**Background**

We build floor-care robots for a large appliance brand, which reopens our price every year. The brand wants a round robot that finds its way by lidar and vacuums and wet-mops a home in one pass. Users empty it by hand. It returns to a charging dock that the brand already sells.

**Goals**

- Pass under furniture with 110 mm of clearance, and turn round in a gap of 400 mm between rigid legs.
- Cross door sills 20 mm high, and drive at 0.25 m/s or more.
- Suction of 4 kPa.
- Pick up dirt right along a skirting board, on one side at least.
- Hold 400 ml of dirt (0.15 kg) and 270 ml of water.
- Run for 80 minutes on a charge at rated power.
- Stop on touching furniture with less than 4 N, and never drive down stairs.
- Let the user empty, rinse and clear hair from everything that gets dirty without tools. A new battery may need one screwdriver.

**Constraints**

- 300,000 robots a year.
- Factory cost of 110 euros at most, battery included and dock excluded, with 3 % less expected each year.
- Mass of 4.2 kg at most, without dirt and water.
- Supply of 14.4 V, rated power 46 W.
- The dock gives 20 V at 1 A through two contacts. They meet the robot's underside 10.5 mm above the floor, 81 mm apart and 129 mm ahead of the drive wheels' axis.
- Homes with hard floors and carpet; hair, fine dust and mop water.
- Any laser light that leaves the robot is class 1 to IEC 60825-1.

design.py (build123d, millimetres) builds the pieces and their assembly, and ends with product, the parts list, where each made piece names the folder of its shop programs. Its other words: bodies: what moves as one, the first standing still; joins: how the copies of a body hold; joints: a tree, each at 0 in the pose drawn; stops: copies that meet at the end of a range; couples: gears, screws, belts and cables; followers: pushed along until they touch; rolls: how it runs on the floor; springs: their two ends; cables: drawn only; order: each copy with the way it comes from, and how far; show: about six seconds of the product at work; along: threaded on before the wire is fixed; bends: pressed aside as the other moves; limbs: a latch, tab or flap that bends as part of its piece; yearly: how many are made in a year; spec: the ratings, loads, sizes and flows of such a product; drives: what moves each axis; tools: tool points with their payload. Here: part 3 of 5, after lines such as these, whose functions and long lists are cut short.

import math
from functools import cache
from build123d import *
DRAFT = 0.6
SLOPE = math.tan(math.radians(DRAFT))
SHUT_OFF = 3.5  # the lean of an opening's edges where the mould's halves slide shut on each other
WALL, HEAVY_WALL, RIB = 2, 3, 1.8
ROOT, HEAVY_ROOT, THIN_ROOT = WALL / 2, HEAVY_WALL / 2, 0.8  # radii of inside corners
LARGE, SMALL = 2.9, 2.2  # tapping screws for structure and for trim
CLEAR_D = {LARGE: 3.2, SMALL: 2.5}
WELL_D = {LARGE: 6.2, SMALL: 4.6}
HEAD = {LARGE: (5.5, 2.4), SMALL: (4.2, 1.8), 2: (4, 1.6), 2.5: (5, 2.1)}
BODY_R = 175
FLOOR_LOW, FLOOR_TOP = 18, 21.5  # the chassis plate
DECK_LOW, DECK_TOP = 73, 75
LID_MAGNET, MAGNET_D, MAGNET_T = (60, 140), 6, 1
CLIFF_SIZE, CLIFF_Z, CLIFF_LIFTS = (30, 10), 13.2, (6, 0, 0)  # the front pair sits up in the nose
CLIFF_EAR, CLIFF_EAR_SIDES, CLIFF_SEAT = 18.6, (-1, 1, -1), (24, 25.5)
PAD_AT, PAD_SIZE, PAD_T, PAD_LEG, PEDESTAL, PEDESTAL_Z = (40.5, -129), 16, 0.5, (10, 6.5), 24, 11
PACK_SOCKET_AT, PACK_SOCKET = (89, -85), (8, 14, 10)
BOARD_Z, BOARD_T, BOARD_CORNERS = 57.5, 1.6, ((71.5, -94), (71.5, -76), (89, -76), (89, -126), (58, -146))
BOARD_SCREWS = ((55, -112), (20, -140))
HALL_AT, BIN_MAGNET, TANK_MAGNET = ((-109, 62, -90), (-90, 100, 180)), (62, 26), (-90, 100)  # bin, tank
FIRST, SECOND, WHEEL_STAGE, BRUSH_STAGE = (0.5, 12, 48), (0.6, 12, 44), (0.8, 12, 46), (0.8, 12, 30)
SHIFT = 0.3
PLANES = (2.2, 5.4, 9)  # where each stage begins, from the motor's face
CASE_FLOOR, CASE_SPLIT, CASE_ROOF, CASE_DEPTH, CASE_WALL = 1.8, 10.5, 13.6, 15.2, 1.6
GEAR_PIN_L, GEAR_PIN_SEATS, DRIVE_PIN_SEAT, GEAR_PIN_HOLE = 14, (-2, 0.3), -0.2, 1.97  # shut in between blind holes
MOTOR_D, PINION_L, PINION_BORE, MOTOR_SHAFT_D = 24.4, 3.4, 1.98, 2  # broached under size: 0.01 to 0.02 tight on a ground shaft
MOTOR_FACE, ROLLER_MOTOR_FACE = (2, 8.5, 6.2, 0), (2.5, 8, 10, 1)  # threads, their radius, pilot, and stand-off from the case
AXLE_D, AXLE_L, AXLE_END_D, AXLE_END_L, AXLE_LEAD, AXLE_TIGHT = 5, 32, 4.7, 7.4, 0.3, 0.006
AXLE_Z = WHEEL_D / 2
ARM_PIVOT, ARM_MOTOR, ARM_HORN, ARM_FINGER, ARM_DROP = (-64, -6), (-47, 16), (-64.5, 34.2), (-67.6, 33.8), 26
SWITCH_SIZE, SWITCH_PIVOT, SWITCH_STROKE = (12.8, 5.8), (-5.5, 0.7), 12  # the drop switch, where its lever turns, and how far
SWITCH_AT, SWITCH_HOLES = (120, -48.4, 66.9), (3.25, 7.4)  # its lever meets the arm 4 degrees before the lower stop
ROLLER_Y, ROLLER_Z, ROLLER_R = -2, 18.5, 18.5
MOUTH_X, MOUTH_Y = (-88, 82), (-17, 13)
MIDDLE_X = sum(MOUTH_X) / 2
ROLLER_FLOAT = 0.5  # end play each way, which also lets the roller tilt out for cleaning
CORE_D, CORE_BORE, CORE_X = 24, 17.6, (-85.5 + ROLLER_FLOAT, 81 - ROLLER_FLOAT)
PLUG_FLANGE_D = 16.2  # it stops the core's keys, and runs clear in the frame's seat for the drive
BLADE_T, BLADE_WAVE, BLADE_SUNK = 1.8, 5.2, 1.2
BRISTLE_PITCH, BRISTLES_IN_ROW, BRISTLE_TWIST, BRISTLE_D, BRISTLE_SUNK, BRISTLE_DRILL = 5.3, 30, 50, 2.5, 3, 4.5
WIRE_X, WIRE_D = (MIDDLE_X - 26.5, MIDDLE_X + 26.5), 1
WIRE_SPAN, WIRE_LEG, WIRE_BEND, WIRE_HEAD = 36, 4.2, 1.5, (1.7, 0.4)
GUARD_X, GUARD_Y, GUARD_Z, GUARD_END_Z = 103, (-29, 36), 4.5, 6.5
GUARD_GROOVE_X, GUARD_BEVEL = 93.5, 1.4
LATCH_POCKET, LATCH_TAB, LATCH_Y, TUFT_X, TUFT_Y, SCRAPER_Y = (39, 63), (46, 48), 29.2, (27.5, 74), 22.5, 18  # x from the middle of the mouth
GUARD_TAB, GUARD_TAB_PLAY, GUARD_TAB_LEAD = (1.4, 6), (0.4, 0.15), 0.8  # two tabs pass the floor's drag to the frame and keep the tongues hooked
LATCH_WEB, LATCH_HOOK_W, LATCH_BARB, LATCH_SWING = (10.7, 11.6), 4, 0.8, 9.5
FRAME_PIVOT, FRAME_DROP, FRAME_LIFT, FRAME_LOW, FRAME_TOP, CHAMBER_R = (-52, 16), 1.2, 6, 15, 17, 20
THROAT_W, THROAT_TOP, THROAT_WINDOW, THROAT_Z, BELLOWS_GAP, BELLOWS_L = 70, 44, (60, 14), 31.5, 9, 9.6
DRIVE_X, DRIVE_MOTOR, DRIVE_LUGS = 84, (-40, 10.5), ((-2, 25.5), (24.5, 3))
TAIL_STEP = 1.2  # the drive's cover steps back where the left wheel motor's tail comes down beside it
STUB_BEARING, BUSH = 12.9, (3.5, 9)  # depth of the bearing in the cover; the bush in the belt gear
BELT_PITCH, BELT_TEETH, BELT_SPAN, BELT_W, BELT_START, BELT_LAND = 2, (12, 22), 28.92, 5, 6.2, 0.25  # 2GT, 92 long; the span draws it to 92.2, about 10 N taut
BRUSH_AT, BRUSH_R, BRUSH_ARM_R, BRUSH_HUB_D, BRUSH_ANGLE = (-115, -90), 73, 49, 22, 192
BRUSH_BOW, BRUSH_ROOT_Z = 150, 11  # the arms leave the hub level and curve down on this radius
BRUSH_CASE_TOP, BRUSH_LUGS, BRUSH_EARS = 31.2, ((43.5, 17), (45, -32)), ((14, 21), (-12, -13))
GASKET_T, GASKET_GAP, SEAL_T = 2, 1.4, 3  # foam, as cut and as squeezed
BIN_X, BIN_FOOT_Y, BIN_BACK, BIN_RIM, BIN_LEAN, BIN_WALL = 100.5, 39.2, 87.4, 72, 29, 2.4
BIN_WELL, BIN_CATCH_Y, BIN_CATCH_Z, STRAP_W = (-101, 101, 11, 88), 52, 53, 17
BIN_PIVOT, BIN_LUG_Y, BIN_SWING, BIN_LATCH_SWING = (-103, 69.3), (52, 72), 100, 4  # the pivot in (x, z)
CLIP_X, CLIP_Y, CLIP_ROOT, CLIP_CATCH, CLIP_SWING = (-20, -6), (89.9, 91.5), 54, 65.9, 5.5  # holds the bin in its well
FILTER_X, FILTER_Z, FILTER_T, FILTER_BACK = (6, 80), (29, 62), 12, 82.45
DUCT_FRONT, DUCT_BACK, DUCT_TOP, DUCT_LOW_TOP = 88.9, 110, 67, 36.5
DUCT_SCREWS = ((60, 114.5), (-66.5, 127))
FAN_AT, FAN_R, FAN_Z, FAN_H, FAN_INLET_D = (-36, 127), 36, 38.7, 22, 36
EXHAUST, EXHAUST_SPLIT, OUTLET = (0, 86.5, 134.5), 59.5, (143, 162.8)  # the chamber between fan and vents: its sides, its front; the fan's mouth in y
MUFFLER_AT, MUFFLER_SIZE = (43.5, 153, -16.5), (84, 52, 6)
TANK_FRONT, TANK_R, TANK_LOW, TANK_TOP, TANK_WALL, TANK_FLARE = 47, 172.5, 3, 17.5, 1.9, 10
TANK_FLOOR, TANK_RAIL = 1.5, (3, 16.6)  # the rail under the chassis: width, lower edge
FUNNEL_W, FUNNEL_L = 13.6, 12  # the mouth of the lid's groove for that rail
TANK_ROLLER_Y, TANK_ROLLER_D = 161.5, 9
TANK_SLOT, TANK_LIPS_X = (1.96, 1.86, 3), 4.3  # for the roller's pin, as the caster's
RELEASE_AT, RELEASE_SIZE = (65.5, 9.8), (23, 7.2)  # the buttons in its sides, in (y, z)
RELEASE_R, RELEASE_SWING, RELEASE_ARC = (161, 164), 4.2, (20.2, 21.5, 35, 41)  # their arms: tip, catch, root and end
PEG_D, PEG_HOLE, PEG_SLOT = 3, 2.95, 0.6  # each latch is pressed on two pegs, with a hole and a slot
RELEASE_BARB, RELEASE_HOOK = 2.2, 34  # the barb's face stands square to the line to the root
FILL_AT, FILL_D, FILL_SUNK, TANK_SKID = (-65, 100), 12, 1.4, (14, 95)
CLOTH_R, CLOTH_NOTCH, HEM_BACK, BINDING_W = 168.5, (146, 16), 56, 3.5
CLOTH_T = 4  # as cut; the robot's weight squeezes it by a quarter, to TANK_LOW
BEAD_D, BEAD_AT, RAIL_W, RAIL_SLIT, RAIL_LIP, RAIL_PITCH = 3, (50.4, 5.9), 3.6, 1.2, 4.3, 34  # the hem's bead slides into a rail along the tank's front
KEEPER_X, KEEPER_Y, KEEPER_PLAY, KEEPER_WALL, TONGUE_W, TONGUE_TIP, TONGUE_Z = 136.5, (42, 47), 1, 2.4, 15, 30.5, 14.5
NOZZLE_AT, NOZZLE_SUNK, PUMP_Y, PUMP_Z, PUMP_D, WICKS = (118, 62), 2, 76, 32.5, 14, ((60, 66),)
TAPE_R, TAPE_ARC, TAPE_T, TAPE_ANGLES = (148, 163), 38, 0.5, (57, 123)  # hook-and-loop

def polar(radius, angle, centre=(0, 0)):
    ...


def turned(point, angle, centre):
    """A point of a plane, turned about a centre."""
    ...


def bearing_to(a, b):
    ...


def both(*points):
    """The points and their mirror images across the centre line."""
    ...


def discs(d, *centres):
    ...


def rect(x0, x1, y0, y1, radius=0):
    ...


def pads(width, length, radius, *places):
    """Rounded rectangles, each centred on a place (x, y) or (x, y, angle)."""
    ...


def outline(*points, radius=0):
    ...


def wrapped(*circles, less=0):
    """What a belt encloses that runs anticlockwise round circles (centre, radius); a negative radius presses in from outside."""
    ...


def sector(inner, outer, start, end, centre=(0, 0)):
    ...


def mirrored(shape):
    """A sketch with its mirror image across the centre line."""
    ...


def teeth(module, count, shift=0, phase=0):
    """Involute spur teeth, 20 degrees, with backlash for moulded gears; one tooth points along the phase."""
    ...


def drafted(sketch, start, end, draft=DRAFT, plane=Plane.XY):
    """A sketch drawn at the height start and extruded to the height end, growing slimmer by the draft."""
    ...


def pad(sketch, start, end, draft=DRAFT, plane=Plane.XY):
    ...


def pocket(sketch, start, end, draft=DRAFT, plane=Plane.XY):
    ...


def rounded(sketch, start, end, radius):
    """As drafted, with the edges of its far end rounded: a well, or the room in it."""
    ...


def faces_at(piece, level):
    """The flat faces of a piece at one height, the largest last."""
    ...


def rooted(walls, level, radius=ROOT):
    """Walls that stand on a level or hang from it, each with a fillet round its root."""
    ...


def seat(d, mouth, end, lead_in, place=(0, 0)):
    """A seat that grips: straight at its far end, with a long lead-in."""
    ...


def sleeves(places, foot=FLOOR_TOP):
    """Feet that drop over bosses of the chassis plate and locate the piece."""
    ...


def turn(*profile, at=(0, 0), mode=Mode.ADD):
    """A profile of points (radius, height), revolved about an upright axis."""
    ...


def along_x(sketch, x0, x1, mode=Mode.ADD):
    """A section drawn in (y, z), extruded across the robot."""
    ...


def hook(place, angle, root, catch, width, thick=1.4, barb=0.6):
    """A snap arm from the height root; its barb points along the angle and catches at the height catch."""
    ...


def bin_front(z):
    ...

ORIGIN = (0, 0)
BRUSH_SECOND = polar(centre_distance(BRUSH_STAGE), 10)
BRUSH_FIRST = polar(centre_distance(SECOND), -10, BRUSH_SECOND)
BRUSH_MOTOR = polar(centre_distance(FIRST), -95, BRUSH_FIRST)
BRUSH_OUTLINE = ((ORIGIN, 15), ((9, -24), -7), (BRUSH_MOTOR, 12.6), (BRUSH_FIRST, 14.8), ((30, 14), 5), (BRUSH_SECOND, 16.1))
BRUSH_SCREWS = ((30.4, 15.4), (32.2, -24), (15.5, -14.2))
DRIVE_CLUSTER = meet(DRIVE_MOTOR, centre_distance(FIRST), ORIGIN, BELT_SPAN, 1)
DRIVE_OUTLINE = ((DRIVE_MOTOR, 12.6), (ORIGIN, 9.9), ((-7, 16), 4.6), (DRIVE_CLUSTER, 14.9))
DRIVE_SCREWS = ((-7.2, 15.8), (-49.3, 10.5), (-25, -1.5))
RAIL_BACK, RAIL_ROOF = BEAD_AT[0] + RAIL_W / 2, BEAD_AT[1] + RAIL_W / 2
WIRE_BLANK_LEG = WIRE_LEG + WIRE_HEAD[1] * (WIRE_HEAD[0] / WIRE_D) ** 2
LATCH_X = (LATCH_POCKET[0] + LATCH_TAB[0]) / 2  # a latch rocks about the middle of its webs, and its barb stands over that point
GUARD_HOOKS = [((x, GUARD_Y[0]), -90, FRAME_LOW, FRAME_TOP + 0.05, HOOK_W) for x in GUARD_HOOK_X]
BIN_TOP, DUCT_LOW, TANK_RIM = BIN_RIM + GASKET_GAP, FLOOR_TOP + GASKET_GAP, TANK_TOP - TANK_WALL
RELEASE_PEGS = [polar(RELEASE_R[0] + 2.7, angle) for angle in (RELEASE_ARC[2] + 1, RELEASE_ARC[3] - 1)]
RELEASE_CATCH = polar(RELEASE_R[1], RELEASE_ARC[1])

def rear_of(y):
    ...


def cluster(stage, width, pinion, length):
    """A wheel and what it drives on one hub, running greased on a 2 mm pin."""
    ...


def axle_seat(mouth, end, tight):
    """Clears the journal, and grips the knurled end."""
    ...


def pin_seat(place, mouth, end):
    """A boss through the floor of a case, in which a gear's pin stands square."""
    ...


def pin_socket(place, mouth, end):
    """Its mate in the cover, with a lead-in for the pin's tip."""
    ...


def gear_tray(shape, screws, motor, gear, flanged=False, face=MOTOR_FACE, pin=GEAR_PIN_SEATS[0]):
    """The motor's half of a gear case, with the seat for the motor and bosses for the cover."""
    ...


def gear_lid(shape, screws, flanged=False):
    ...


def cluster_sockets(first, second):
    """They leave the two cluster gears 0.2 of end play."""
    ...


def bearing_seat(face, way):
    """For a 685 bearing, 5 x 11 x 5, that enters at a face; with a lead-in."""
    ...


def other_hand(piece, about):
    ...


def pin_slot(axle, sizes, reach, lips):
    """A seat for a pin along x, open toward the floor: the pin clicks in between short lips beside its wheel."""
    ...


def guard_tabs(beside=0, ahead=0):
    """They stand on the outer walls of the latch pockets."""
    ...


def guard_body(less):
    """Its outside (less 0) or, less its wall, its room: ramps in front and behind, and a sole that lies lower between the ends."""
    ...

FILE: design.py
def latch_pockets(wall=0):
    x0, x1 = LATCH_POCKET[0] - wall, LATCH_POCKET[1] + wall
    return Pos(MIDDLE_X, LATCH_Y) * mirrored(rect(x0, x1, -5 - wall, 15, THIN_ROOT + wall) & rect(0, x1 + 1, -9, 5 + wall))


def finger_notches():
    """The pockets are open to the rear."""
    return drafted(Pos(MIDDLE_X, LATCH_Y) * mirrored(rect(LATCH_POCKET[0] - 0.1, LATCH_POCKET[1] + 0.1, 4, 9)), GUARD_Z, LATCH_WEB[1] + 1)


def guard_latch():
    """A see-saw on two webs: pinched inward by its tab, it swings its barb outward off the frame."""
    (inner, outer), (low, top), catch = LATCH_TAB, LATCH_WEB, FRAME_TOP + 0.05
    section = outline((inner + 0.1, top - 0.8), (outer - 0.1, top), (LATCH_X + 1.6, FRAME_LOW - 0.3), (LATCH_X + 1.4, catch + 2.4), (LATCH_X + 0.4, catch + 2.4),
                      (LATCH_X - LATCH_BARB, catch + 0.4), (LATCH_X - LATCH_BARB, catch), (LATCH_X, catch), (LATCH_X + 0.05, FRAME_LOW - 0.8))
    with BuildPart() as latch:
        pad(rect(inner, outer, -4.5, 4.5), top, GUARD_Z + 0.7)
        pad(rect(LATCH_POCKET[0] - 0.5, inner + 0.5, -4.4, 4.4) - pads(200, LATCH_HOOK_W + 0.9, 0, ORIGIN), low, top, 0)
        add(drafted(section, -3, 3, 0, Plane.XZ)[0] & drafted(pads(200, LATCH_HOOK_W, 0, ORIGIN), top - 0.8, catch + 3)[0])
    return latch.part


def wire_legs():
    return [(x, ROLLER_Y + side * WIRE_SPAN / 2) for x in WIRE_X for side in (1, -1)]


def drive_notch():
    return drafted(rect(DRIVE_X - 0.5, DRIVE_X + CASE_DEPTH + 0.6, GUARD_Y[0] - 1, GUARD_Y[0] + 4), FRAME_LOW - 2.6, FRAME_LOW, -SHUT_OFF)[0]


def make_roller_guard():
    with BuildPart() as guard:
        add(guard_body(0))
        walls = rooted(drafted(latch_pockets(1.7), GUARD_Z + 1.8, FRAME_LOW + 3), GUARD_Z + 1.8, THIN_ROOT)
        add(guard_body(1.8).cut(*walls, *drafted(rect(MOUTH_X[0] - 2.3, MOUTH_X[0] - 0.3, ROLLER_Y - 5.8, ROLLER_Y + 5.8), 0, FRAME_LOW + 3)), mode=Mode.SUBTRACT)
        pocket(rect(MOUTH_X[0] - 4, MOUTH_X[0], ROLLER_Y - 7, ROLLER_Y + 7), FRAME_LOW, ROLLER_Z - 6, 0)  # the end cap stands here
        pocket(pads(1.2, 80, 0, (GUARD_GROOVE_X, 0)), GUARD_Z, GUARD_END_Z + 0.5, 0)
        bevel = outline((GUARD_X - GUARD_BEVEL - 1, GUARD_END_Z - 1), (GUARD_X + 1, GUARD_END_Z - 1), (GUARD_X + 1, GUARD_END_Z + GUARD_BEVEL + 1))
        pocket(mirrored(bevel), -50, 50, 0, Plane.XZ)
        add(drive_notch(), mode=Mode.SUBTRACT)
        pocket(rect(*MOUTH_X, *MOUTH_Y, 1), GUARD_Z - 1, FRAME_LOW)
        for mouth in (GUARD_Z - 1, FRAME_LOW):
            pocket(latch_pockets(0.1), mouth, LATCH_WEB[0])
        add(finger_notches(), mode=Mode.SUBTRACT)
        add([Location((MIDDLE_X, LATCH_Y, 0), angle) * guard_latch() for angle in (0, 180)])
        for tongue in GUARD_HOOKS:
            hook(*tongue, 1.5, 0.7)
        pad(guard_tabs(), FRAME_LOW, FRAME_TOP - GUARD_TAB_LEAD, 0)
        pad(guard_tabs(), FRAME_TOP - GUARD_TAB_LEAD, FRAME_TOP, 25)
        for k in range(1, 6):  # runners on the front ramp
            x = MOUTH_X[0] + k * (MOUTH_X[1] - MOUTH_X[0]) / 6
            along_x(outline((GUARD_Y[0] + 0.3, 10.8), (GUARD_Y[0] + 1, 9), (MOUTH_Y[0] - 3, GUARD_Z), (MOUTH_Y[0] - 1, GUARD_Z + 0.3)), x - 0.6, x + 0.6)
        wire_top, leg_top, half = GUARD_Z + WIRE_D, GUARD_Z + WIRE_D / 2 + WIRE_LEG, WIRE_SPAN / 2
        pad(discs(3.2, *wire_legs()), GUARD_Z + 1.5, leg_top)
        groove = rect(-half - WIRE_D / 2, half + WIRE_D / 2, 0, wire_top + WIRE_BEND - WIRE_D / 2) - rect(WIRE_D / 2 - half, half - WIRE_D / 2, wire_top, 20, WIRE_BEND - WIRE_D / 2)
        for x in WIRE_X:
            along_x(Pos(ROLLER_Y, 0) * groove, x - WIRE_D / 2 - 0.05, x + WIRE_D / 2 + 0.05, Mode.SUBTRACT)
        pocket(discs(WIRE_D + 0.1, *wire_legs()), wire_top, leg_top, 0)
        pocket(rect(*MOUTH_X, SCRAPER_Y - 0.5, SCRAPER_Y + 0.5), GUARD_Z - 1, GUARD_Z + 0.8, 0)
    return guard.part


def make_guard_wire(peened=True):
    """A staple. Its legs pass through the guard, and their ends are then peened over."""
    half, (head_d, head_h) = WIRE_SPAN / 2, WIRE_HEAD
    leg = WIRE_LEG if peened else WIRE_BLANK_LEG
    with BuildPart() as wire:
        with BuildLine(Plane.YZ):
            FilletPolyline((-half, leg), (-half, 0), (half, 0), (half, leg), radius=WIRE_BEND)
        sweep(Pos(0, -half, leg) * discs(WIRE_D))
        if peened:
            pad(discs(head_d, (0, -half), (0, half)), leg, leg + head_h, 0)
    return wire.part


def make_scraper():
    with BuildPart() as scraper:
        pad(pads(MOUTH_X[1] - MOUTH_X[0] - 1, 4.5, 0.5, ORIGIN), 0, 1, 0)
    return scraper.part


def make_bellows():
    width, height = THROAT_WINDOW[0], THROAT_WINDOW[1] + 2
    with BuildPart() as bellows:
        pad(pads(width + 14.4, height + 14.4, 10.2, ORIGIN), BELLOWS_L, 0, 30)
        pocket(pads(width + 11.8, height + 11.8, 8.9, ORIGIN), BELLOWS_L, 1.2, 30)
        pocket(pads(width, height, 3, ORIGIN), 0, 1.2, 0)
    return bellows.part


CORE_L = CORE_X[1] - CORE_X[0]
CORE_MIDDLE = sum(CORE_X) / 2


def core_body(less=0):
    return drafted(discs(CORE_D - 2 * less), -CORE_L / 2, CORE_L / 2, 0, Plane.YZ)[0]


def blade_wave():
    """The blade's whole height, on the upper side of the core."""
    wave = [((k / 6 - 1) * (CORE_L / 2 - 1.5), BLADE_WAVE * math.cos(math.pi * (k / 6 - 1))) for k in range(13)]
    with BuildPart() as wall:
        with BuildSketch(Plane.XY.offset(6)):
            with BuildLine():
                edges = [Spline(*[(x, y + side * BLADE_T / 2) for x, y in wave]) for side in (1, -1)]
                Line(edges[0] @ 0, edges[1] @ 0)
                Line(edges[0] @ 1, edges[1] @ 1)
            make_face()
        extrude(amount=14)
        add(core_body(BLADE_SUNK), mode=Mode.SUBTRACT)
    return wall.part


def bristle_places():
    """Two waving rows on the core, between its blades; z points outward from the mouth of each hole. The guard's wires pass between two tufts."""
    stations = [MIDDLE_X - CORE_MIDDLE + (k - (BRISTLES_IN_ROW - 1) / 2) * BRISTLE_PITCH for k in range(BRISTLES_IN_ROW)]
    return [Location((x, 0, 0), (row - BRISTLE_TWIST * math.cos(2 * math.pi * x / CORE_L), 0, 0)) * Pos(0, 0, CORE_D / 2) for row in (90, -90) for x in stations]


def make_roller_core(drilled=True):
    """Lies along x. The blades are moulded into its two grooves, and the holes for the bristles are drilled through its wall."""
    web = MIDDLE_X - CORE_MIDDLE  # between two tufts
    with BuildPart() as core:
        add(core_body())
        pocket(discs(CORE_BORE) - pads(3.2, 5, 0, (0, CORE_BORE / 2), (0, -CORE_BORE / 2)), CORE_L / 2, web + 1.1, 0.7, Plane.YZ)  # two keys take the drive
        pocket(discs(CORE_BORE), -CORE_L / 2, web - 1.1, plane=Plane.YZ)
        add([Rot(angle, 0, 0) * blade_wave() for angle in (0, 180)], mode=Mode.SUBTRACT)
        if drilled:
            add([place * drafted(discs(BRISTLE_D), 1, -BRISTLE_DRILL, 0)[0] for place in bristle_places()], mode=Mode.SUBTRACT)
    return core.part


def make_bristle_tuft():
    """z = 0 is the face of the core."""
    root, top = BRISTLE_D / 2 + 0.02, ROLLER_R - 0.15 - CORE_D / 2
    with BuildPart() as tuft:
        turn((0, -BRISTLE_SUNK), (root, -BRISTLE_SUNK), (root, 0), (2, top), (0, top))
    return tuft.part


def make_roller_blade():
    """Built standing in its groove; it is notched where the guard's wires pass."""
    half = 1.2 + ROLLER_FLOAT
    with BuildPart() as blade:
        add(blade_wave())
        along_x(discs(2 * ROLLER_R - 1), -CORE_L, CORE_L, Mode.INTERSECT)
        for x in WIRE_X:
            along_x(discs(50) - discs(CORE_D + 1.2), x - CORE_MIDDLE - half, x - CORE_MIDDLE + half, Mode.SUBTRACT)
    return blade.part


def make_drive_plug():
    """z = 0 is its face on the bearing."""
    with BuildPart() as plug:
        pad(discs(6.8), 0, -1.7, 0)
        pad(discs(PLUG_FLANGE_D), -1.7, -3, 0)
        pad(discs(CORE_BORE - 0.25) - pads(3.8, 5, 0, (0, CORE_BORE / 2 - 0.3), (0, 0.3 - CORE_BORE / 2)), -3, -7.5, 2)
        pad(discs(9.4), -7.5, -20)
        pocket(discs(CORE_BORE - 4) - discs(8.6) - rect(-3.4, 3.4, -9, 9), -1.7, -5.8)
        axle_seat(0, -20, 0.06)
    return plug.part


def make_idle_plug():
    """z = 0 is the end of the core."""
    with BuildPart() as plug:
        pad(discs(20.6), 0, -1, 0)
        pad(discs(CORE_BORE + 0.04), 0, 8)
        pocket(discs(CORE_BORE - 3.2) - discs(6.6), 8, 0.8)
        pad(discs(6.2), 8, 8.6)
        pocket(discs(2.95), -1, 7.5, 0)
    return plug.part


def make_end_cap():
    """z = 0 is the face of its flange, which lies against the frame."""
    with BuildPart() as cap:
        pad(discs(20), 0, 1.2, 0)
        pad(discs(12) + rect(-6, 6, -6, 0), 0, -6)
        pocket(discs(6.95), 1.2, -1.8, 0)  # 683 bearing
        pocket(discs(5.6), -1.8, -4.6)
    return cap.part


def pulley_r(count):
    return count * BELT_PITCH / (2 * math.pi) - BELT_LAND


def pulley_teeth(count):
    groove = wrapped(((pulley_r(count) - 0.2, 0), 0.55), ((pulley_r(count) + 1, 0), 0.75))
    return discs(2 * pulley_r(count)) - [Rot(0, 0, 360 * k / count) * groove for k in range(count)]


def make_belt_gear():
    length = BELT_START + BELT_W + 0.3 - PLANES[0]
    with BuildPart() as gear:
        add(cluster(FIRST, 2.8, pulley_teeth(BELT_TEETH[0]), length))
        seat(BUSH[0] - 0.05, 0, length, 4.5)
    return gear.part


def make_roller_pulley():
    with BuildPart() as pulley:
        pad(discs(6.8), 0, 0.6, 0)
        pad(pulley_teeth(BELT_TEETH[1]), 0.6, 6.4, 0)
        pad(discs(15.4), 6.4, AXLE_END_L, 0)
        seat(AXLE_END_D - 0.06, 0, AXLE_END_L, 1.5)
    return pulley.part


def make_drive_case():
    with BuildPart() as case:
        gear_tray(DRIVE_OUTLINE, DRIVE_SCREWS, DRIVE_MOTOR, DRIVE_CLUSTER, True, ROLLER_MOTOR_FACE, DRIVE_PIN_SEAT)
        plate = wrapped((ORIGIN, 9), (DRIVE_LUGS[1], 4), (DRIVE_LUGS[0], 4), ((-14, 16), 5)) - wrapped(*DRIVE_OUTLINE, less=1)
        pad(plate - discs(CLEAR_D[LARGE], *DRIVE_LUGS), 0, WALL, 0)
        pad(discs(17.2), 0, -1.4, 0)  # pilot in the frame
        pad(discs(17.4), CASE_FLOOR, 5)
        pocket(discs(9.6), -1.4, 0, 0)
        bearing_seat(5, -1)
    return case.part


def make_drive_cover():
    back, away = pulley_r(BELT_TEETH[0]) + 1, bearing_to(ORIGIN, DRIVE_CLUSTER)
    y, z = turned(ARM_MOTOR, -ARM_DROP, ARM_PIVOT)
    tail = (y - ROLLER_Y, z + AXLE_Z - ROLLER_Z)
    step = [(centre, MOTOR_D / 2) for centre in (tail, polar(MOTOR_D / 2, 90 - ARM_DROP, tail))]
    with BuildPart() as cover:
        gear_lid(DRIVE_OUTLINE, DRIVE_SCREWS)
        pad(wrapped(*step, less=-CASE_WALL) & wrapped(*DRIVE_OUTLINE, less=CASE_WALL / 2), CASE_ROOF, CASE_ROOF - TAIL_STEP, 0)
        pocket(wrapped(*step), CASE_DEPTH, CASE_DEPTH - TAIL_STEP)
        pin_socket(DRIVE_CLUSTER, BELT_START + BELT_W + 0.4, DRIVE_PIN_SEAT)
        pad(sector(back, back + 1.4, away - 70, away + 70, DRIVE_CLUSTER), CASE_ROOF, BELT_START + 0.5)  # closer to the belt than a tooth is high, so that it can't jump
        pad(discs(10), STUB_BEARING, STUB_BEARING + 4)
        seat(6.95, STUB_BEARING, STUB_BEARING + 3, 0.6)  # 683 bearing
        pocket(discs(5.6), STUB_BEARING + 3, STUB_BEARING + 3.2, 0)
    return cover.part


# ---------------------------------------------------------------- side brush
def make_brush_case():
    with BuildPart() as case:
        gear_tray(BRUSH_OUTLINE, BRUSH_SCREWS, BRUSH_MOTOR, BRUSH_FIRST)
        pin_seat(BRUSH_SECOND, PLANES[1] - 0.1, GEAR_PIN_SEATS[1])
        pad(discs(7), CASE_FLOOR, PLANES[1] - 0.4)
        pocket(discs(3.75), PLANES[1] - 0.4, CASE_FLOOR - 0.4)
    return case.part


def make_brush_cover():
    underside = BRUSH_CASE_TOP - FLOOR_LOW
    lugs = wrapped((BRUSH_LUGS[0], 3.8), (BRUSH_FIRST, 8)) + wrapped((BRUSH_LUGS[1], 3.8), (BRUSH_MOTOR, 7))
    lugs += [wrapped((ear, 3.8), (ORIGIN, 12)) for ear in BRUSH_EARS]  # they pass a knock on the hub straight to the chassis
    with BuildPart() as cover:
        gear_lid(BRUSH_OUTLINE, BRUSH_SCREWS, True)
        cluster_sockets(BRUSH_FIRST, BRUSH_SECOND)
        pad(lugs - wrapped(*BRUSH_OUTLINE, less=0.8) - discs(CLEAR_D[LARGE], *BRUSH_LUGS) - discs(WELL_D[SMALL] + 1, *BRUSH_SCREWS), underside, CASE_DEPTH, 0)
        pad(discs(29.4) - discs(26.4), CASE_DEPTH, CASE_DEPTH + 2.8, 0)  # keeps hair from the shaft
        pad(discs(10), CASE_ROOF, PLANES[2] + 4.1, 0)
        pocket(discs(7), CASE_SPLIT, CASE_DEPTH, 0)
    return cover.part


def make_brush_gear():
    with BuildPart() as gear:
        pad(teeth(BRUSH_STAGE[0], BRUSH_STAGE[2], -SHIFT), 0, 4, 0)
        pocket(discs(18) - discs(7.5), 0, 1.8, 5)
        pad(discs(3.6), 0, CASE_FLOOR - PLANES[2])
        pad(discs(6.8), 4, CASE_DEPTH + 1 - PLANES[2])
        pad(pads(4.8, 4.8, 0.5, ORIGIN), CASE_DEPTH + 1 - PLANES[2], CASE_DEPTH + 8 - PLANES[2])
        pocket(discs(2.4), CASE_DEPTH + 8 - PLANES[2], 1)
    return gear.part


def arm_place(k):
    return Rot(0, 0, 120 * k) * Pos(0, 2, 0)


def arm_z(reach):
    return BRUSH_ROOT_Z - BRUSH_BOW + math.sqrt(BRUSH_BOW**2 - reach**2)


def make_bristle_bundle(free=False):
    """Free, it runs straight on to 5 mm below the floor; in use its outer half lies bent on the floor."""
    root, mouth = BRUSH_ARM_R - 7, BRUSH_ARM_R + 0.5
    straight = lambda x: arm_z(root) + (arm_z(mouth) - arm_z(root)) * (x - root) / (mouth - root)
    bent = ((mouth + 5, 1.2, 4, 1.3), (mouth + 11, 0.7, 5.4, 1.4), (BRUSH_R, 0.8, 8, 1.6))
    sections = [(x, straight(x), 3, 1.2) for x in (root, mouth)] + [(x, straight(x) if free else z, width, thick) for x, z, width, thick in bent]
    with BuildPart() as bundle:
        loft([Plane.YZ.offset(x) * pads(width, thick, 0, (0, z)) for x, z, width, thick in sections], ruled=True)
    return bundle.part


def make_side_brush():
    top, rim = BRUSH_CASE_TOP - CASE_DEPTH - 1, BRUSH_HUB_D / 2
    with BuildPart() as brush:
        with BuildSketch(Plane.XZ):
            with BuildLine():
                Polyline((rim, 10), (rim - 0.2, top), (0, top), (0, 5), (4, 5))
                ThreePointArc((4, 5), (rim - 2.6, 6.4), (rim, 10))
            make_face()
        revolve(axis=Axis.Z)
        arm = drafted(outline((8, -2.8), (BRUSH_ARM_R - 9, -2.2), (BRUSH_ARM_R, -2.8), (BRUSH_ARM_R, 2.8), (BRUSH_ARM_R - 9, 2.2), (8, 2.8)), 0, top, 0)[0]
        bow = drafted(sector(BRUSH_BOW - 1.4, BRUSH_BOW + 1.4, 65, 90, (0, BRUSH_ROOT_Z - BRUSH_BOW)), -4, 4, 0, Plane.XZ)[0]
        add([arm_place(k) * (arm & bow) for k in range(3)])
        pocket(discs(2 * rim - 4.4) - discs(11), top, 9)
        pocket(pads(4.6, 4.6, 0.5, ORIGIN), top, top - 7.2)  # stretches over the square of the gear
        add([arm_place(k) * make_bristle_bundle() for k in range(3)], mode=Mode.SUBTRACT)
    return brush.part


# ---------------------------------------------------------------- bin and air path
def bin_body(less):
    low, top, lean = FLOOR_TOP + less, BIN_RIM, less / math.cos(math.radians(BIN_LEAN))
    slope = outline((bin_front(low) + lean, low), (100, low), (100, top), (bin_front(top) + lean, top))
    body = drafted(slope, -110, 110, 0, Plane.YZ)[0] & drafted(rect(less - BIN_X, BIN_X - less, 0, BIN_BACK - less, 4 - less), top, low)[0]
    return body.fillet(ROOT, [edge for edge in body.edges() if edge.center().Z < low + 0.1 or edge.center().Y < BIN_FOOT_Y and edge.center().Z < top - 0.1]) if less else body


BIN_INLET_Z = THROAT_Z + BELLOWS_GAP * math.sin(math.radians(BIN_LEAN)) + 3.5  # inside the bellows' lip at every height of the roller


def bin_plan(less, less_in_front=0, corner=0.5):
    with BuildSketch() as plan:
        add(rect(less - BIN_X, BIN_X - less, 0, BIN_BACK - less, max(4 - less, corner)) & rear_of(bin_front(BIN_RIM) + less + less_in_front))
        fillet(plan.vertices().filter_by_position(Axis.Y, 0, BIN_FOOT_Y), corner)
    return plan.sketch


def filter_window(y0, y1, draft=0):
    return drafted(rect(*FILTER_Z, *FILTER_X, 2), y0, y1, draft, Plane.ZX)[0]


def bin_inlet():
    return drafted(pads(THROAT_WINDOW[0] - 2, 12, 3, (BIN_INLET_Z, MIDDLE_X, 90)), 20, 42, 1, Plane.ZX)[0]


def bin_pin_holes(d, reach):
    """For the two pins of the lid's hinge, which enter from front and back."""
    return [drafted(discs(d, BIN_PIVOT[::-1]), y + way * reach, y - way * 8, 0, Plane.ZX)[0] for y, way in zip(BIN_LUG_Y, (-1, 1))]


def clip_gap():
    return drafted(rect(CLIP_X[0] - 0.5, CLIP_X[1] + 0.5, BIN_BACK, CLIP_Y[0]), BIN_RIM, CLIP_ROOT)[0]


def clip_flanks():
    """All that lies between the leaning sides of the clip."""
    return drafted(rect(*CLIP_X, BIN_BACK - 5, CLIP_Y[1] + 5), BIN_RIM, CLIP_ROOT - 5, SHUT_OFF)[0]


def filter_guide(x, side):
    """An angle that takes one edge of the filter, with a fillet to the bin's back wall; the inner corner is square for the seal."""
    front, back = FILTER_BACK - FILTER_T, BIN_BACK - BIN_WALL
    guide = drafted(rect(x, x + side * 5.2, front - 2, back + 1) - rect(x - side * 3, x + side * 3.1, front, back + 3, 0.5), FLOOR_TOP + 2, FILTER_Z[1])[0]
    wall = drafted(outline((back, BIN_RIM), (BIN_BACK, BIN_RIM), (BIN_BACK, 0), (back - BIN_RIM * SLOPE, 0)), -BIN_X, BIN_X, 0, Plane.YZ)[0]
    whole = guide + wall
    roots = whole.faces().sort_by(SortBy.AREA)[-2].inner_wires().edges().sort_by(SortBy.LENGTH)[-2:]
    return whole.fillet(THIN_ROOT, [roots.sort_by(Axis.X, reverse=side < 0)[-1]]) - wall


def make_bin():
    with BuildPart() as box:
        add(bin_body(0))
        pad(rect(BIN_X - 1, BIN_X + 1.1, BIN_CATCH_Y - 5, BIN_CATCH_Y + 5), BIN_RIM, BIN_CATCH_Z)  # the lid's strap catches under this
        pad(rect(BIN_PIVOT[0] - 2.3, 1 - BIN_X, *BIN_LUG_Y), BIN_RIM, BIN_PIVOT[1] - 2.4)
        add(bin_pin_holes(GEAR_PIN_HOLE, 0.5), mode=Mode.SUBTRACT)
        front, back = CLIP_Y
        clip = outline((BIN_BACK - 1, CLIP_ROOT - 4), (back - 0.15, CLIP_ROOT - 1), (back, CLIP_CATCH - 3), (back + 0.9, CLIP_CATCH - 0.4), (back + 0.9, CLIP_CATCH), (back, CLIP_CATCH),
                       (back - 0.07, BIN_RIM), (BIN_BACK - 1, BIN_RIM))
        add(drafted(clip, CLIP_X[0] - 1, CLIP_X[1] + 1, 0, Plane.YZ)[0] & clip_flanks())
        add(clip_gap(), mode=Mode.SUBTRACT)
        pad(rect(*CLIP_X, front, back - 0.07), BIN_RIM, DECK_TOP, 0)  # a finger pushes here
        add(bin_body(BIN_WALL), mode=Mode.SUBTRACT)
        add([filter_guide(x, side) for x, side in zip(FILTER_X, (-1, 1))])
        add([filter_window(BIN_BACK - BIN_WALL - 1, BIN_BACK + 1), bin_inlet()], mode=Mode.SUBTRACT)
        along_x(discs(MAGNET_D + 0.1, BIN_MAGNET), -BIN_X, 0.6 + MAGNET_T - BIN_X, Mode.SUBTRACT)
    return box.part


def strap_eye():
    return drafted(rect(BIN_X + 0.25, BIN_X + 6, BIN_CATCH_Y - 5.1, BIN_CATCH_Y + 5.1), BIN_CATCH_Z - 0.05, DECK_TOP, -SHUT_OFF)[0]


def bin_cheeks():
    return [(y + way * 0.3, y + way * 4) for y, way in zip(BIN_LUG_Y, (-1, 1))]


def make_bin_lid():
    """Hinged at one end; at the other a strap with a finger tab snaps over the bin's ledge."""
    strap = lambda inner: rect(inner, BIN_X + 2.5, BIN_CATCH_Y - STRAP_W / 2, BIN_CATCH_Y + STRAP_W / 2)
    tip, front, (pivot_x, pivot_z) = BIN_CATCH_Z - 3.4, FILTER_BACK - FILTER_T, BIN_PIVOT
    heel = turned((-BIN_X + 0.05, pivot_z - 3), -BIN_SWING, BIN_PIVOT)  # with the lid open, it lies against the bin
    cheek = outline((-BIN_X - 0.6, BIN_TOP), (-BIN_X - 0.7, pivot_z - 0.9), (pivot_x + 0.9, pivot_z - 2.2), heel, (heel[0] - 0.1, BIN_TOP))
    with BuildPart() as lid:
        pad(bin_plan(0) + strap(BIN_X - 1) + [rect(heel[0] - 0.1, 1 - BIN_X, *span) for span in bin_cheeks()], BIN_TOP, DECK_TOP, 0)
        pad(bin_plan(BIN_WALL + 0.25, 3.5, 1) - bin_plan(BIN_WALL + 1.9, 3.5, 1) - rect(-BIN_X, 8 - BIN_X, 0, BIN_BACK), BIN_TOP, BIN_TOP - 7)  # locates and stiffens it
        grips = both((24, 44))
        add(rounded(pads(27.2, 39.2, 9.6, *grips), BIN_TOP, BIN_TOP - 10, 3 * THIN_ROOT))  # finger wells to lift it by
        for y, low in ((front + 6, FILTER_Z[1] + 3.2), (front - 1.05, FILTER_Z[1] - 1)):  # these keep the filter down, and on its seal
            pad(rect(FILTER_X[0] + 10, FILTER_X[1] - 10, y, y + 1.5), BIN_TOP, low)
        fillet(faces_at(lid, BIN_TOP)[-1].inner_wires().edges(), THIN_ROOT)
        add(rounded(pads(24, 36, 8, *grips), DECK_TOP, BIN_TOP - 8.4, THIN_ROOT), mode=Mode.SUBTRACT)
        for span in bin_cheeks():
            add(drafted(cheek, -100, 0, 0, Plane.XZ)[0] & drafted(rect(-120, -90, *span), BIN_TOP, pivot_z - 4)[0])
        add(bin_pin_holes(2.2, 5), mode=Mode.SUBTRACT)
        pad(strap(BIN_X + 0.1), BIN_TOP, tip)
        pad(rect(BIN_X + 1, BIN_X + 5, BIN_CATCH_Y - 5, BIN_CATCH_Y + 5), BIN_CATCH_Z - 0.05, BIN_CATCH_Z - 1.7, 0)  # finger tab
        lead_in = outline((tip, BIN_X), (tip, BIN_X + 1.15), (tip + 2.8, BIN_X))
        add([strap_eye(), *drafted(lead_in, BIN_CATCH_Y - STRAP_W, BIN_CATCH_Y + STRAP_W, 0, Plane.ZX)], mode=Mode.SUBTRACT)
    return lid.part


def make_bin_gasket():
    with BuildPart() as gasket:
        pad(bin_plan(0) - bin_plan(BIN_WALL + 0.2, 2), 0, GASKET_T, 0)
    return gasket.part


def make_bin_flap():
    with BuildPart() as flap:
        pad(pads(THROAT_WINDOW[0] + 4, 24, 2, ORIGIN), 0, 0.5, 0)
    return flap.part


def duct_plans(less):
    """The hood behind the filter, the bowl under the fan, and the channel between them."""
    hood = rect(FILTER_X[0] - 5 + less, FILTER_X[1] + 5 - less, DUCT_FRONT + less, DUCT_BACK - less, 3.3 - less)
    return hood, discs(52 - 2 * less, FAN_AT), rect(FAN_AT[0] - 6 + less, 30 - less, DUCT_FRONT + 3 + less, 119 - less, 8 - less)


def duct_body(less):
    radius = RIB / 2 if less else RIB
    hood, bowl, channel = (rounded(plan, DUCT_LOW, top - less, radius)[0] for plan, top in zip(duct_plans(less), (DUCT_TOP, DUCT_LOW_TOP, DUCT_LOW_TOP)))
    return hood + bowl + channel


def make_duct():
    with BuildPart() as duct:
        add(duct_body(0))
        add(duct_body(1.8), mode=Mode.SUBTRACT)
        sleeves(DUCT_SCREWS, DUCT_LOW)
        pocket(discs(FAN_INLET_D, FAN_AT), DUCT_LOW_TOP - 1.8, DUCT_LOW_TOP, 0)
        add(filter_window(DUCT_FRONT - 2, DUCT_FRONT + 2.4), mode=Mode.SUBTRACT)
    return duct.part


def duct_foot(less):
    with BuildSketch() as foot:
        add(duct_plans(less))
        for amount in (1.5, -1.5):  # rounds the inside corners
            offset(amount=amount)
    return foot.sketch


def make_duct_gasket():
    foot = duct_foot(-0.6) - duct_foot(2.4)
    with BuildPart() as gasket:
        pad(foot, 0, GASKET_T, 0)
    return gasket.part


def make_duct_seal():
    width, height = FILTER_X[1] - FILTER_X[0], FILTER_Z[1] - FILTER_Z[0]
    with BuildPart() as seal:
        pad(pads(width + 6, height + 6, 3, ORIGIN) - pads(width, height, 2, ORIGIN), 0, SEAL_T, 0)
    return seal.part


def make_fan_seal():
    with BuildPart() as seal:
        pad(discs(FAN_INLET_D + 12) - discs(FAN_INLET_D), 0, 3, 0)
    return seal.part


def make_exhaust_foam():
    """Open-celled; it spans the exhaust chamber from floor to deck, so that all the air passes through it."""
    with BuildPart() as foam:
        pad(pads(*MUFFLER_SIZE[:2], 1, ORIGIN), 0, MUFFLER_SIZE[2], 0)
    return foam.part


def make_outlet_seal():
    width = OUTLET[1] - OUTLET[0]
    with BuildPart() as seal:
        pad(pads(width + 2, FAN_H + 2, 2, ORIGIN) - pads(width - 3.2, FAN_H - 3.2, 1, ORIGIN), 0, SEAL_T, 0)
    return seal.part


def make_battery_pad():
    with BuildPart() as foam:
        pad(pads(22, 34, 2, ORIGIN), 0, 2, 0)
    return foam.part


# ---------------------------------------------------------------- tank
def tank_plan(less, front=TANK_FRONT):
    with BuildSketch() as plan:
        add(discs(2 * (TANK_R - less)) & rear_of(front + less))
        fillet(plan.vertices().filter_by_position(Axis.Y, 0, front + 10), 6 - less)
    return plan.sketch

def tank_body(less):
    """Its outside (less 0) or, less its wall, its room."""
    with BuildPart() as body:
        pad(tank_plan(less), TANK_RIM, TANK_LOW + less * TANK_FLOOR / TANK_WALL)
        flare = (TANK_RIM - TANK_LOW) * math.tan(math.radians(TANK_FLARE))
        turn((0, TANK_LOW), (TANK_R - less - flare, TANK_LOW), (TANK_R - less + 0.2, TANK_RIM), (0, TANK_RIM), mode=Mode.INTERSECT)
    return body.part


def release_button(more=0):
    """The button, or its opening, which is longer in front where the button swings."""
    length, height = (size + 2 * more for size in RELEASE_SIZE)
    return pads(length + more, height, height / 2 - 0.05, (RELEASE_AT[0] - more / 2, RELEASE_AT[1]))


def latch_bays(wall=0):
    """Dry rooms in the corners of the tank."""
    return mirrored(sector(RELEASE_R[0] - 3.2 - wall, BODY_R + 5, 10, RELEASE_ARC[3] + 1 + wall / 3))


def rail_ties():
    """Where the front wall is tied across the cloth's rail; between these places the rail has lips."""
    return [(k * RAIL_PITCH, BEAD_AT[0]) for k in range(-4, 5)]


def rail_tunnels():
    """The rail where it is open below: under the ties, and at both ends."""
    within = lambda back: drafted(rect(-BODY_R, BODY_R, RAIL_BACK - RAIL_W, back), RAIL_ROOF, TANK_LOW, -DRAFT)[0]
    ties = drafted(pads(3, 9, 0, *rail_ties()[1:-1]), RAIL_ROOF, TANK_LOW, -SHUT_OFF)
    ends = drafted(mirrored(rect(KEEPER_X - 2, BODY_R + 5, TANK_FRONT, RAIL_BACK)), RAIL_ROOF, TANK_LOW, -SHUT_OFF)
    return [tie & within(RAIL_BACK) for tie in ties] + [end & within(HEM_BACK) for end in ends]


def tongue_beds():
    return drafted(pads(TONGUE_W + 0.7, RAIL_BACK - TANK_FRONT + 1, 0, *both((KEEPER_X, (RAIL_BACK + TANK_FRONT - 1) / 2))), TANK_RIM, TONGUE_Z, SHUT_OFF)


def funnel_bed():
    """Where the lid dips under the mouth of its groove; the sides slope, so that the welded seam runs on."""
    return drafted(rect(-FUNNEL_W / 2 - 2.5, FUNNEL_W / 2 + 2.5, TANK_FRONT - 2, TANK_FRONT + FUNNEL_L + 1), TANK_RIM, TANK_RIM - 1, 45)[0]


def tape_plan(more=0):
    half = TAPE_ARC / 2 + more / 2.7
    return sector(TAPE_R[0] - more, TAPE_R[1] + more, -half, half)


def make_tank():
    axle, floor = (TANK_ROLLER_Y, TANK_ROLLER_D / 2), TANK_LOW + TANK_FLOOR
    tapes = lambda more: Sketch() + [Rot(0, 0, angle) * tape_plan(more) for angle in TAPE_ANGLES]
    with BuildPart() as tank:
        add(tank_body(0))
        bay = drafted(rect(-7.8, 7.8, TANK_ROLLER_Y - 7, TANK_R), TANK_LOW, TANK_ROLLER_D + 2.4)[0]
        front = drafted(rect(-BODY_R, BODY_R, 0, RAIL_BACK + WALL) - latch_bays(), TANK_LOW, TANK_TOP)
        add(tank_body(TANK_WALL).cut(bay, *front, *drafted(latch_bays(WALL) - latch_bays(), TANK_LOW, TANK_TOP)), mode=Mode.SUBTRACT)
        baffles = pads(1.4, 44, 0, *both((30, 100), (100, 88)))
        pad(baffles, TANK_LOW + 1, TANK_RIM)  # they calm the water and carry the lid
        fillet(faces_at(tank, floor)[-1].edges(), THIN_ROOT)
        fillet([edge for dry in faces_at(tank, floor)[:2] for edge in dry.edges().sort_by(SortBy.LENGTH)[-2:]], THIN_ROOT)  # along the latches' bays
        pad(tapes(1.5) - latch_bays(1), TANK_LOW, floor + 0.7, 0)
        for bay_wall in drafted(latch_bays(WALL), TANK_LOW, TANK_TOP):
            add([rooted([bay_wall], floor + 0.7, THIN_ROOT)[0] & over for over in drafted(tapes(1.5) - latch_bays(1), floor + 0.7, TANK_RIM, 0) if over.center().X * bay_wall.center().X > 0])
        # the rail for the cloth's bead, in a dry gutter ahead of the water
        with BuildSketch(mode=Mode.PRIVATE) as gutter:
            add(rect(-KEEPER_X - 8, KEEPER_X + 8, RAIL_BACK - RAIL_W - 0.1, RAIL_BACK + 0.1) - pads(1.2, 9, 0, *rail_ties()))
            fillet(gutter.vertices(), THIN_ROOT)
        pocket(gutter.sketch, TANK_RIM, RAIL_ROOF)
        pocket(rect(-KEEPER_X, KEEPER_X, RAIL_BACK - RAIL_W, RAIL_BACK) - pads(2.8, 9, 0, *rail_ties()), RAIL_ROOF, RAIL_LIP)
        pocket(pads(2 * KEEPER_X, RAIL_SLIT, 0, (0, BEAD_AT[0])), TANK_LOW, RAIL_LIP, 0)
        add(rail_tunnels(), mode=Mode.SUBTRACT)
        add(tongue_beds(), mode=Mode.SUBTRACT)  # for the lid's tongues
        add(funnel_bed(), mode=Mode.SUBTRACT)
        pocket(pads(7, TANK_ROLLER_D + 1.6, 1, (0, TANK_ROLLER_Y)), TANK_LOW, TANK_ROLLER_D + 0.7)
        pin_slot(axle, TANK_SLOT, 6.1, TANK_LIPS_X)
        pad(discs(16.4, *both(*WICKS)) - discs(13.2, *both(*WICKS)), TANK_LOW + 1, floor + 2, 0)
        pocket(discs(1.5, *both(*WICKS)), TANK_LOW, floor, 0)
        pocket(tapes(0.2), TANK_LOW, TANK_LOW + 2 * TAPE_T, 0)
        for side in (1, -1):
            pocket(release_button(0.75), side * 166, side * 149.5, 1, Plane.YZ)
    return tank.part


def plug_head(more=0):
    return wrapped((ORIGIN, FILL_D / 2 + 3), ((0, 14), 4), less=-more)


def make_tank_lid():
    half, root, top = TONGUE_W / 2, RAIL_BACK - 0.3, FLOOR_LOW - 0.2
    tongue = outline(*[(KEEPER_X + side * x, y) for side in (1, -1) for x, y in ((half - 2.5, TONGUE_TIP), (half, TONGUE_TIP + 5), (half, root))[::side]])
    section = outline((TONGUE_TIP, TANK_RIM), (TONGUE_TIP + 4, TONGUE_Z), (root, TONGUE_Z), (root, top), (TONGUE_TIP + 3, top), (TONGUE_TIP, top - 1))
    notches = mirrored(rect(146, 170, 0, RELEASE_CATCH[1] + 7.2)) & latch_bays()  # for the latches and the pegs that they catch on
    groove, floor = TANK_RAIL[0] / 2 + 0.3, TANK_RAIL[1] - 0.3
    with BuildPart() as lid:
        pad(tank_plan(0) - discs(2, NOZZLE_AT) - notches, TANK_RIM, TANK_TOP, 0)
        water = lambda less: tank_plan(less, RAIL_BACK + WALL - TANK_WALL)
        pad(water(TANK_WALL + 0.3) - water(TANK_WALL + 1.5) - latch_bays(WALL + 0.5), TANK_RIM, TANK_RIM - 1.2, 0)  # locates it for welding
        for plan in mirrored(tongue).faces():  # tapered all round at the tip, and as thick at the root as anywhere
            add(drafted(plan, TONGUE_Z, top, 0)[0] & drafted(section, -BODY_R, BODY_R, 0, Plane.YZ)[0])
        pad(discs(8, *both(TANK_SKID)), TANK_TOP, top, 0)  # these bear on the chassis
        pad(rect(-groove - 1.5, groove + 1.5, RAIL_BACK + 3, TANK_R - 3), TANK_RIM, TANK_RIM - 1, 0)
        add(funnel_bed() & drafted(tank_plan(0), TANK_RIM, TANK_LOW, 0)[0])
        funnel = ((FUNNEL_W / 2, TANK_FRONT - 1), (groove, TANK_FRONT + FUNNEL_L), (groove, TANK_R - 3.5))
        pocket(outline(*funnel, *[(-x, y) for x, y in funnel[::-1]]), TANK_TOP, floor, 0)  # the chassis's rail runs in here
        pad(discs(PEG_D, *both(*RELEASE_PEGS)), TANK_RIM, TANK_RIM - 7)
        pad(Pos(*FILL_AT) * plug_head(2), TANK_RIM, TANK_RIM - 1, 0)
        pad(discs(FILL_D + 4, FILL_AT), TANK_RIM - 1, TANK_RIM - 3, 0)
        pocket(Pos(*FILL_AT) * (plug_head(0.3) + discs(9, (0, 15))), TANK_TOP, TANK_TOP - FILL_SUNK, 0)
        pocket(discs(FILL_D, FILL_AT), TANK_TOP, TANK_RIM - 3)
        pad(discs(MAGNET_D + 4, TANK_MAGNET), TANK_RIM, TANK_RIM - MAGNET_T, 30)  # keeps the wall under the magnet
        pocket(discs(MAGNET_D + 0.1, TANK_MAGNET), TANK_TOP, TANK_TOP - MAGNET_T, 0)
        ramp = outline((TANK_FRONT - 1, TANK_TOP), (TANK_FRONT + 4, TANK_TOP), (TANK_FRONT - 1, TANK_TOP - 0.9))  # lifts the nozzle's lip
        along_x(ramp, NOZZLE_AT[0] - 6, NOZZLE_AT[0] + 6, Mode.SUBTRACT)
    return lid.part


@cache
def make_left_tank_latch():
    """A springy arm with a button; its barb stands up through the lid, with a ramp in front and a face that a pull can't cam out."""
    (inner, outer), (tip, catch, root, end), middle = RELEASE_R, RELEASE_ARC, RELEASE_AT[1]
    barb = polar(RELEASE_BARB, RELEASE_HOOK, RELEASE_CATCH)
    stub = outline(polar(inner + 0.2, tip + 0.1), polar(outer - 1, tip + 0.1), (barb[0], barb[1] - 0.7), barb, polar(-2.7, RELEASE_HOOK, RELEASE_CATCH))
    with BuildPart() as latch:
        for way in (1, -1):
            pad(sector(outer - 0.5, TANK_R - 0.8, tip - 2, root), middle, middle + way * 5)
            pocket(sector(outer - 1, outer + 5.2, tip - 3, root + 1), middle + way * 5, middle + way * 0.9)
        along_x(release_button(), 140, BODY_R, Mode.INTERSECT)
        for way, stub_end, foot_end in ((1, TANK_TOP - 0.1, TANK_RIM - 0.1), (-1, middle - 4, TANK_LOW + TANK_FLOOR)):
            pad(sector(inner, outer, tip, root + 0.2), middle, middle + way * 4.2)
            pad(stub, middle, stub_end)
            pad(sector(inner - 0.1, inner + 5.4, root, end), middle, foot_end)
        slot = pads(PEG_HOLE + PEG_SLOT, PEG_HOLE, PEG_HOLE / 2 - 0.1, (*RELEASE_PEGS[1], bearing_to(*RELEASE_PEGS)))
        pocket(discs(PEG_HOLE, RELEASE_PEGS[0]) + slot, TANK_RIM, TANK_RIM - 7.4)  # tight on the lid's pegs; the slot takes up the scatter of their distance
    return latch.part


def make_right_tank_latch():
    return other_hand(make_left_tank_latch(), Plane.YZ)


def make_fill_plug():
    """z = 0 is the underside of its head; the hollow stem is 0.8 larger than its hole."""
    stem = FILL_D / 2 + 0.4
    with BuildPart() as plug:
        pad(plug_head(), 0, FILL_SUNK, 0)
        turn((stem - 2, 0), (stem, 0), (stem - 0.05, -3), (stem - 0.9, -4.4), (stem - 1.9, -4.4))
    return plug.part


def make_tank_roller():
    with BuildPart() as roller:
        turn((1.1, -3), (TANK_ROLLER_D / 2 - 0.8, -3), (TANK_ROLLER_D / 2, -1), (TANK_ROLLER_D / 2, 1), (TANK_ROLLER_D / 2 - 0.8, 3), (1.1, 3))
    return roller.part


def make_wick():
    with BuildPart() as wick:
        pad(discs(14), 0, 2, 0)
    return wick.part


def cloth_plan(less):
    tip, radius = CLOTH_NOTCH
    notch = wrapped(((0, tip + radius - 3), radius - 3), ((0, BODY_R + 25), radius + 22), less=-less)
    with BuildSketch() as plan:
        add((discs(2 * (CLOTH_R - less)) & rear_of(HEM_BACK)) - notch)
        fillet(plan.vertices().filter_by_position(Axis.Y, CLOTH_R - 10, BODY_R), 9 - less)
    return plan.sketch


def make_mop_cloth():
    """Drawn as cut: it stands 1 proud of the tank's roller and the tyres, and the robot's weight presses it on the floor."""
    with BuildPart() as cloth:
        with BuildSketch():
            add(cloth_plan(BINDING_W))
            fillet(vertices().group_by(Axis.Y)[0], 0.5)
        extrude(amount=CLOTH_T)
    return cloth.part


def make_mop_binding():
    with BuildPart() as binding:
        pad(cloth_plan(0) - cloth_plan(BINDING_W), 0, TANK_LOW, 0)
    return binding.part


def make_mop_hem():
    """A band folded round the cloth's front edge, with the bead that holds this edge in the tank's rail."""
    y, z = BEAD_AT
    half = math.sqrt(CLOTH_R**2 - HEM_BACK**2)
    band = outline((y - 1.6, TANK_LOW), (y - 1.6, 1.8), (y + 1, 0), (HEM_BACK, 0), (HEM_BACK, TANK_LOW))
    with BuildPart() as hem:
        along_x(band + rect(y - 0.4, y + 0.4, TANK_LOW, z) + discs(BEAD_D, BEAD_AT), -half, half)
    return hem.part


def make_tape():
    with BuildPart() as tape:
        pad(tape_plan(), 0, TAPE_T, 0)
    return tape.part


def make_nozzle():
    """z = 0 is the floor of its recess in the chassis; the lip is bent 0.6 by the tank and seals round its vent."""
    lip = TANK_TOP - 0.6 - FLOOR_LOW - NOZZLE_SUNK
    with BuildPart() as nozzle:
        turn((3.7, lip), (4.6, lip), (3.3, 0), (2.55, 0), (2.5, 1.9), (1.7, 2.7), (1.65, 6), (0.8, 6), (0.9, -0.6), (2.5, -0.6))
    return nozzle.part


# ---------------------------------------------------------------- electrics
def board_plan():
    left = list(BOARD_CORNERS)
    return outline(*left, *[(-x, y) for x, y in left[::-1]], radius=2)


def make_main_board():
    with BuildPart() as board:
        pad(board_plan() - discs(CLEAR_D[LARGE], *both(*BOARD_SCREWS)), 0, BOARD_T, 0)
    return board.part


PAD_BEND, PAD_HOLE_D, PAD_HOLE_Z = 0.5, 1.6, 4.7


def make_charging_pad():
    half, (leg_w, leg_h), outer = PAD_SIZE / 2, PAD_LEG, PAD_BEND + PAD_T
    with BuildPart() as contact:
        along_x(rect(-half, half, 0, 2 * leg_h, outer) - rect(PAD_T - half, half - PAD_T, PAD_T, 3 * leg_h, PAD_BEND) & rect(-half, half, 0, leg_h), -leg_w / 2, leg_w / 2)
        pad(mirrored(rect(leg_w / 2, half, outer - half, half - outer)), 0, PAD_T, 0)
        add(drafted(discs(PAD_HOLE_D, (PAD_HOLE_Z, 0)), -PAD_SIZE, PAD_SIZE, 0, Plane.ZX), mode=Mode.SUBTRACT)  # the lead is soldered in here
    return contact.part


# ---------------------------------------------------------------- bought parts
@cache
def make_screw(d, length):
    head_d, head_h = HEAD[d]
    tip, point = (0.1 * d, 0.8 * d) if d in (LARGE, SMALL) else (d / 2 - 0.25, 0.25)
    with BuildPart() as screw:
        turn((0, -length), (tip, -length), (d / 2, point - length), (d / 2, 0), (head_d / 2, 0), (head_d / 2, 0.55 * head_h), (0.33 * head_d, head_h), (0, head_h))
        pocket(pads(0.5 * head_d, 0.12 * head_d, 0, (0, 0, 0)) + pads(0.5 * head_d, 0.12 * head_d, 0, (0, 0, 90)), head_h, 0.4 * head_h, 0)
    return screw.part


@cache
def make_ring(bore, outside, length):
    """A washer, a bearing ring, a tube or, with no bore, a disc."""
    with BuildPart() as ring:
        pad(discs(outside) - discs(bore) if bore else discs(outside), 0, length, 0)
    return ring.part


@cache
def make_pin(d, length):
    with BuildPart() as pin:
        pad(discs(d), 0, length, 0)
        chamfer(pin.edges().filter_by(GeomType.CIRCLE), d / 10)
    return pin.part


@cache
def make_block(width, length, height, radius=0.5):
    with BuildPart() as block:
        pad(pads(width, length, radius, ORIGIN), 0, height, 0)
    return block.part


def make_motor(d, length, encoder=False, face=MOTOR_FACE):
    """A can motor; its face lies on z = 0, with two threads along x."""
    thread, radius, pilot, stand_off = face
    with BuildPart() as motor:
        pad(discs(d), 0, 3 - length, 0)
        fillet(motor.edges().group_by(Axis.Z)[-1], 0.8)
        pad(discs(d - 0.8), 3 - length, -length, 0)
        pad(discs(pilot), 0, 1.6 + stand_off, 0)
        pad(pads(0.5, 2.4, 0, *both((0.36 * d, 0))), -length, -length - (0.4 if encoder else 2.5), 0)  # terminals
        pocket(discs(MOTOR_SHAFT_D + 0.04), 1.6 + stand_off, -length, 0)
        pocket(discs(d - 8), -3.5, 3 - length, 0)  # between the magnets
        pocket(discs(thread, *both((radius, 0))), 0, -2 * thread, 0)
    return motor.part


def make_rotor(d, length, tail=0, face=MOTOR_FACE):
    with BuildPart() as rotor:
        pad(discs(MOTOR_SHAFT_D), -length - tail, 5.4 + face[3], 0)
        pad(discs(d - 9), -3.7, 7 - length, 0)  # armature
        pad(discs(6), 7 - length, 3.2 - length, 0)  # commutator
    return rotor.part


def make_encoder_board():
    with BuildPart() as board:
        pad(discs(MOTOR_D - 1) - discs(4), 0, -1, 0)
        pad(pads(3, 2, 0, (0, -7.5)), -1, -3.4, 0)  # Hall element
        pad(pads(9, 3, 0, (0, 8.5)), -1, -3.6, 0)  # keyed socket
    return board.part


def make_drop_switch():
    """z = 0 is the tip of its lever, pressed home."""
    with BuildPart() as switch:
        pad(pads(*SWITCH_SIZE, 0, ORIGIN), SWITCH_PIVOT[1] + 0.7, 9.4, 0)
        for side in (1, -1):
            pad(pads(2.4, 1, 0, (SWITCH_PIVOT[0] + 0.3, side * 2.3)), SWITCH_PIVOT[1] - 0.4, SWITCH_PIVOT[1] + 0.7, 0)
        pocket(discs(2, *[(z, x) for x, z in both(SWITCH_HOLES)]), -SWITCH_SIZE[1], SWITCH_SIZE[1], 0, Plane.ZX)
    return switch.part


def make_drop_lever():
    x, z = SWITCH_PIVOT
    with BuildPart() as lever:
        add(drafted(rect(z - 0.15, z + 0.15, x, 7.5) + discs(0.7, (z, x)) + discs(0.9, (0.45, 7.5)), -1.75, 1.75, 0, Plane.ZX))
    return lever.part


def make_pack_socket():
    """Snaps into the roof of the bay beside the battery, so that the pack unplugs from below; z = 0 is the underside of its flange."""
    width, length, height = PACK_SOCKET
    with BuildPart() as socket:
        pad(pads(width, length, 0.5, ORIGIN), 3 - height, 3, 0)
        pad(pads(width + 2, length + 2, 0.5, ORIGIN), 0, 1, 0)
        end, catch = length / 2, -HEAVY_WALL - 0.05
        along_x(mirrored(outline((end - 0.2, catch), (end + 0.5, catch), (end - 0.2, catch - 2.4))), -2, 2)
        pocket(pads(width - 2.4, length - 2.4, 0, ORIGIN), 3 - height, -1, 0)
    return socket.part


def make_timing_belt():
    circles = [(DRIVE_CLUSTER, pulley_r(BELT_TEETH[0])), (ORIGIN, pulley_r(BELT_TEETH[1]))]
    with BuildPart() as belt:
        pad(wrapped(*circles, less=-0.65) - wrapped(*circles, less=-0.02), 0, BELT_W, 0)
    return belt.part


def make_cliff_sensor():
    with BuildPart() as sensor:
        pad(pads(*CLIFF_SIZE, 4, ORIGIN), CLIFF_Z, FLOOR_TOP + 6, 0)
        fillet(sensor.edges().group_by(Axis.Z)[0], 1)
        pad(pads(5, 4, 0.5, (-CLIFF_SIZE[0] / 2, 0)), FLOOR_TOP, FLOOR_TOP + 1.5, 0)
        pad(wrapped((ORIGIN, 2.6), ((CLIFF_EAR, 0), 2.6)) - discs(CLEAR_D[SMALL], (CLIFF_EAR, 0)), *CLIFF_SEAT, 0)
        pocket(pads(1, 12, 0, ORIGIN), CLIFF_Z, CLIFF_Z + 0.8, 0)  # between emitter and receiver
    return sensor.part
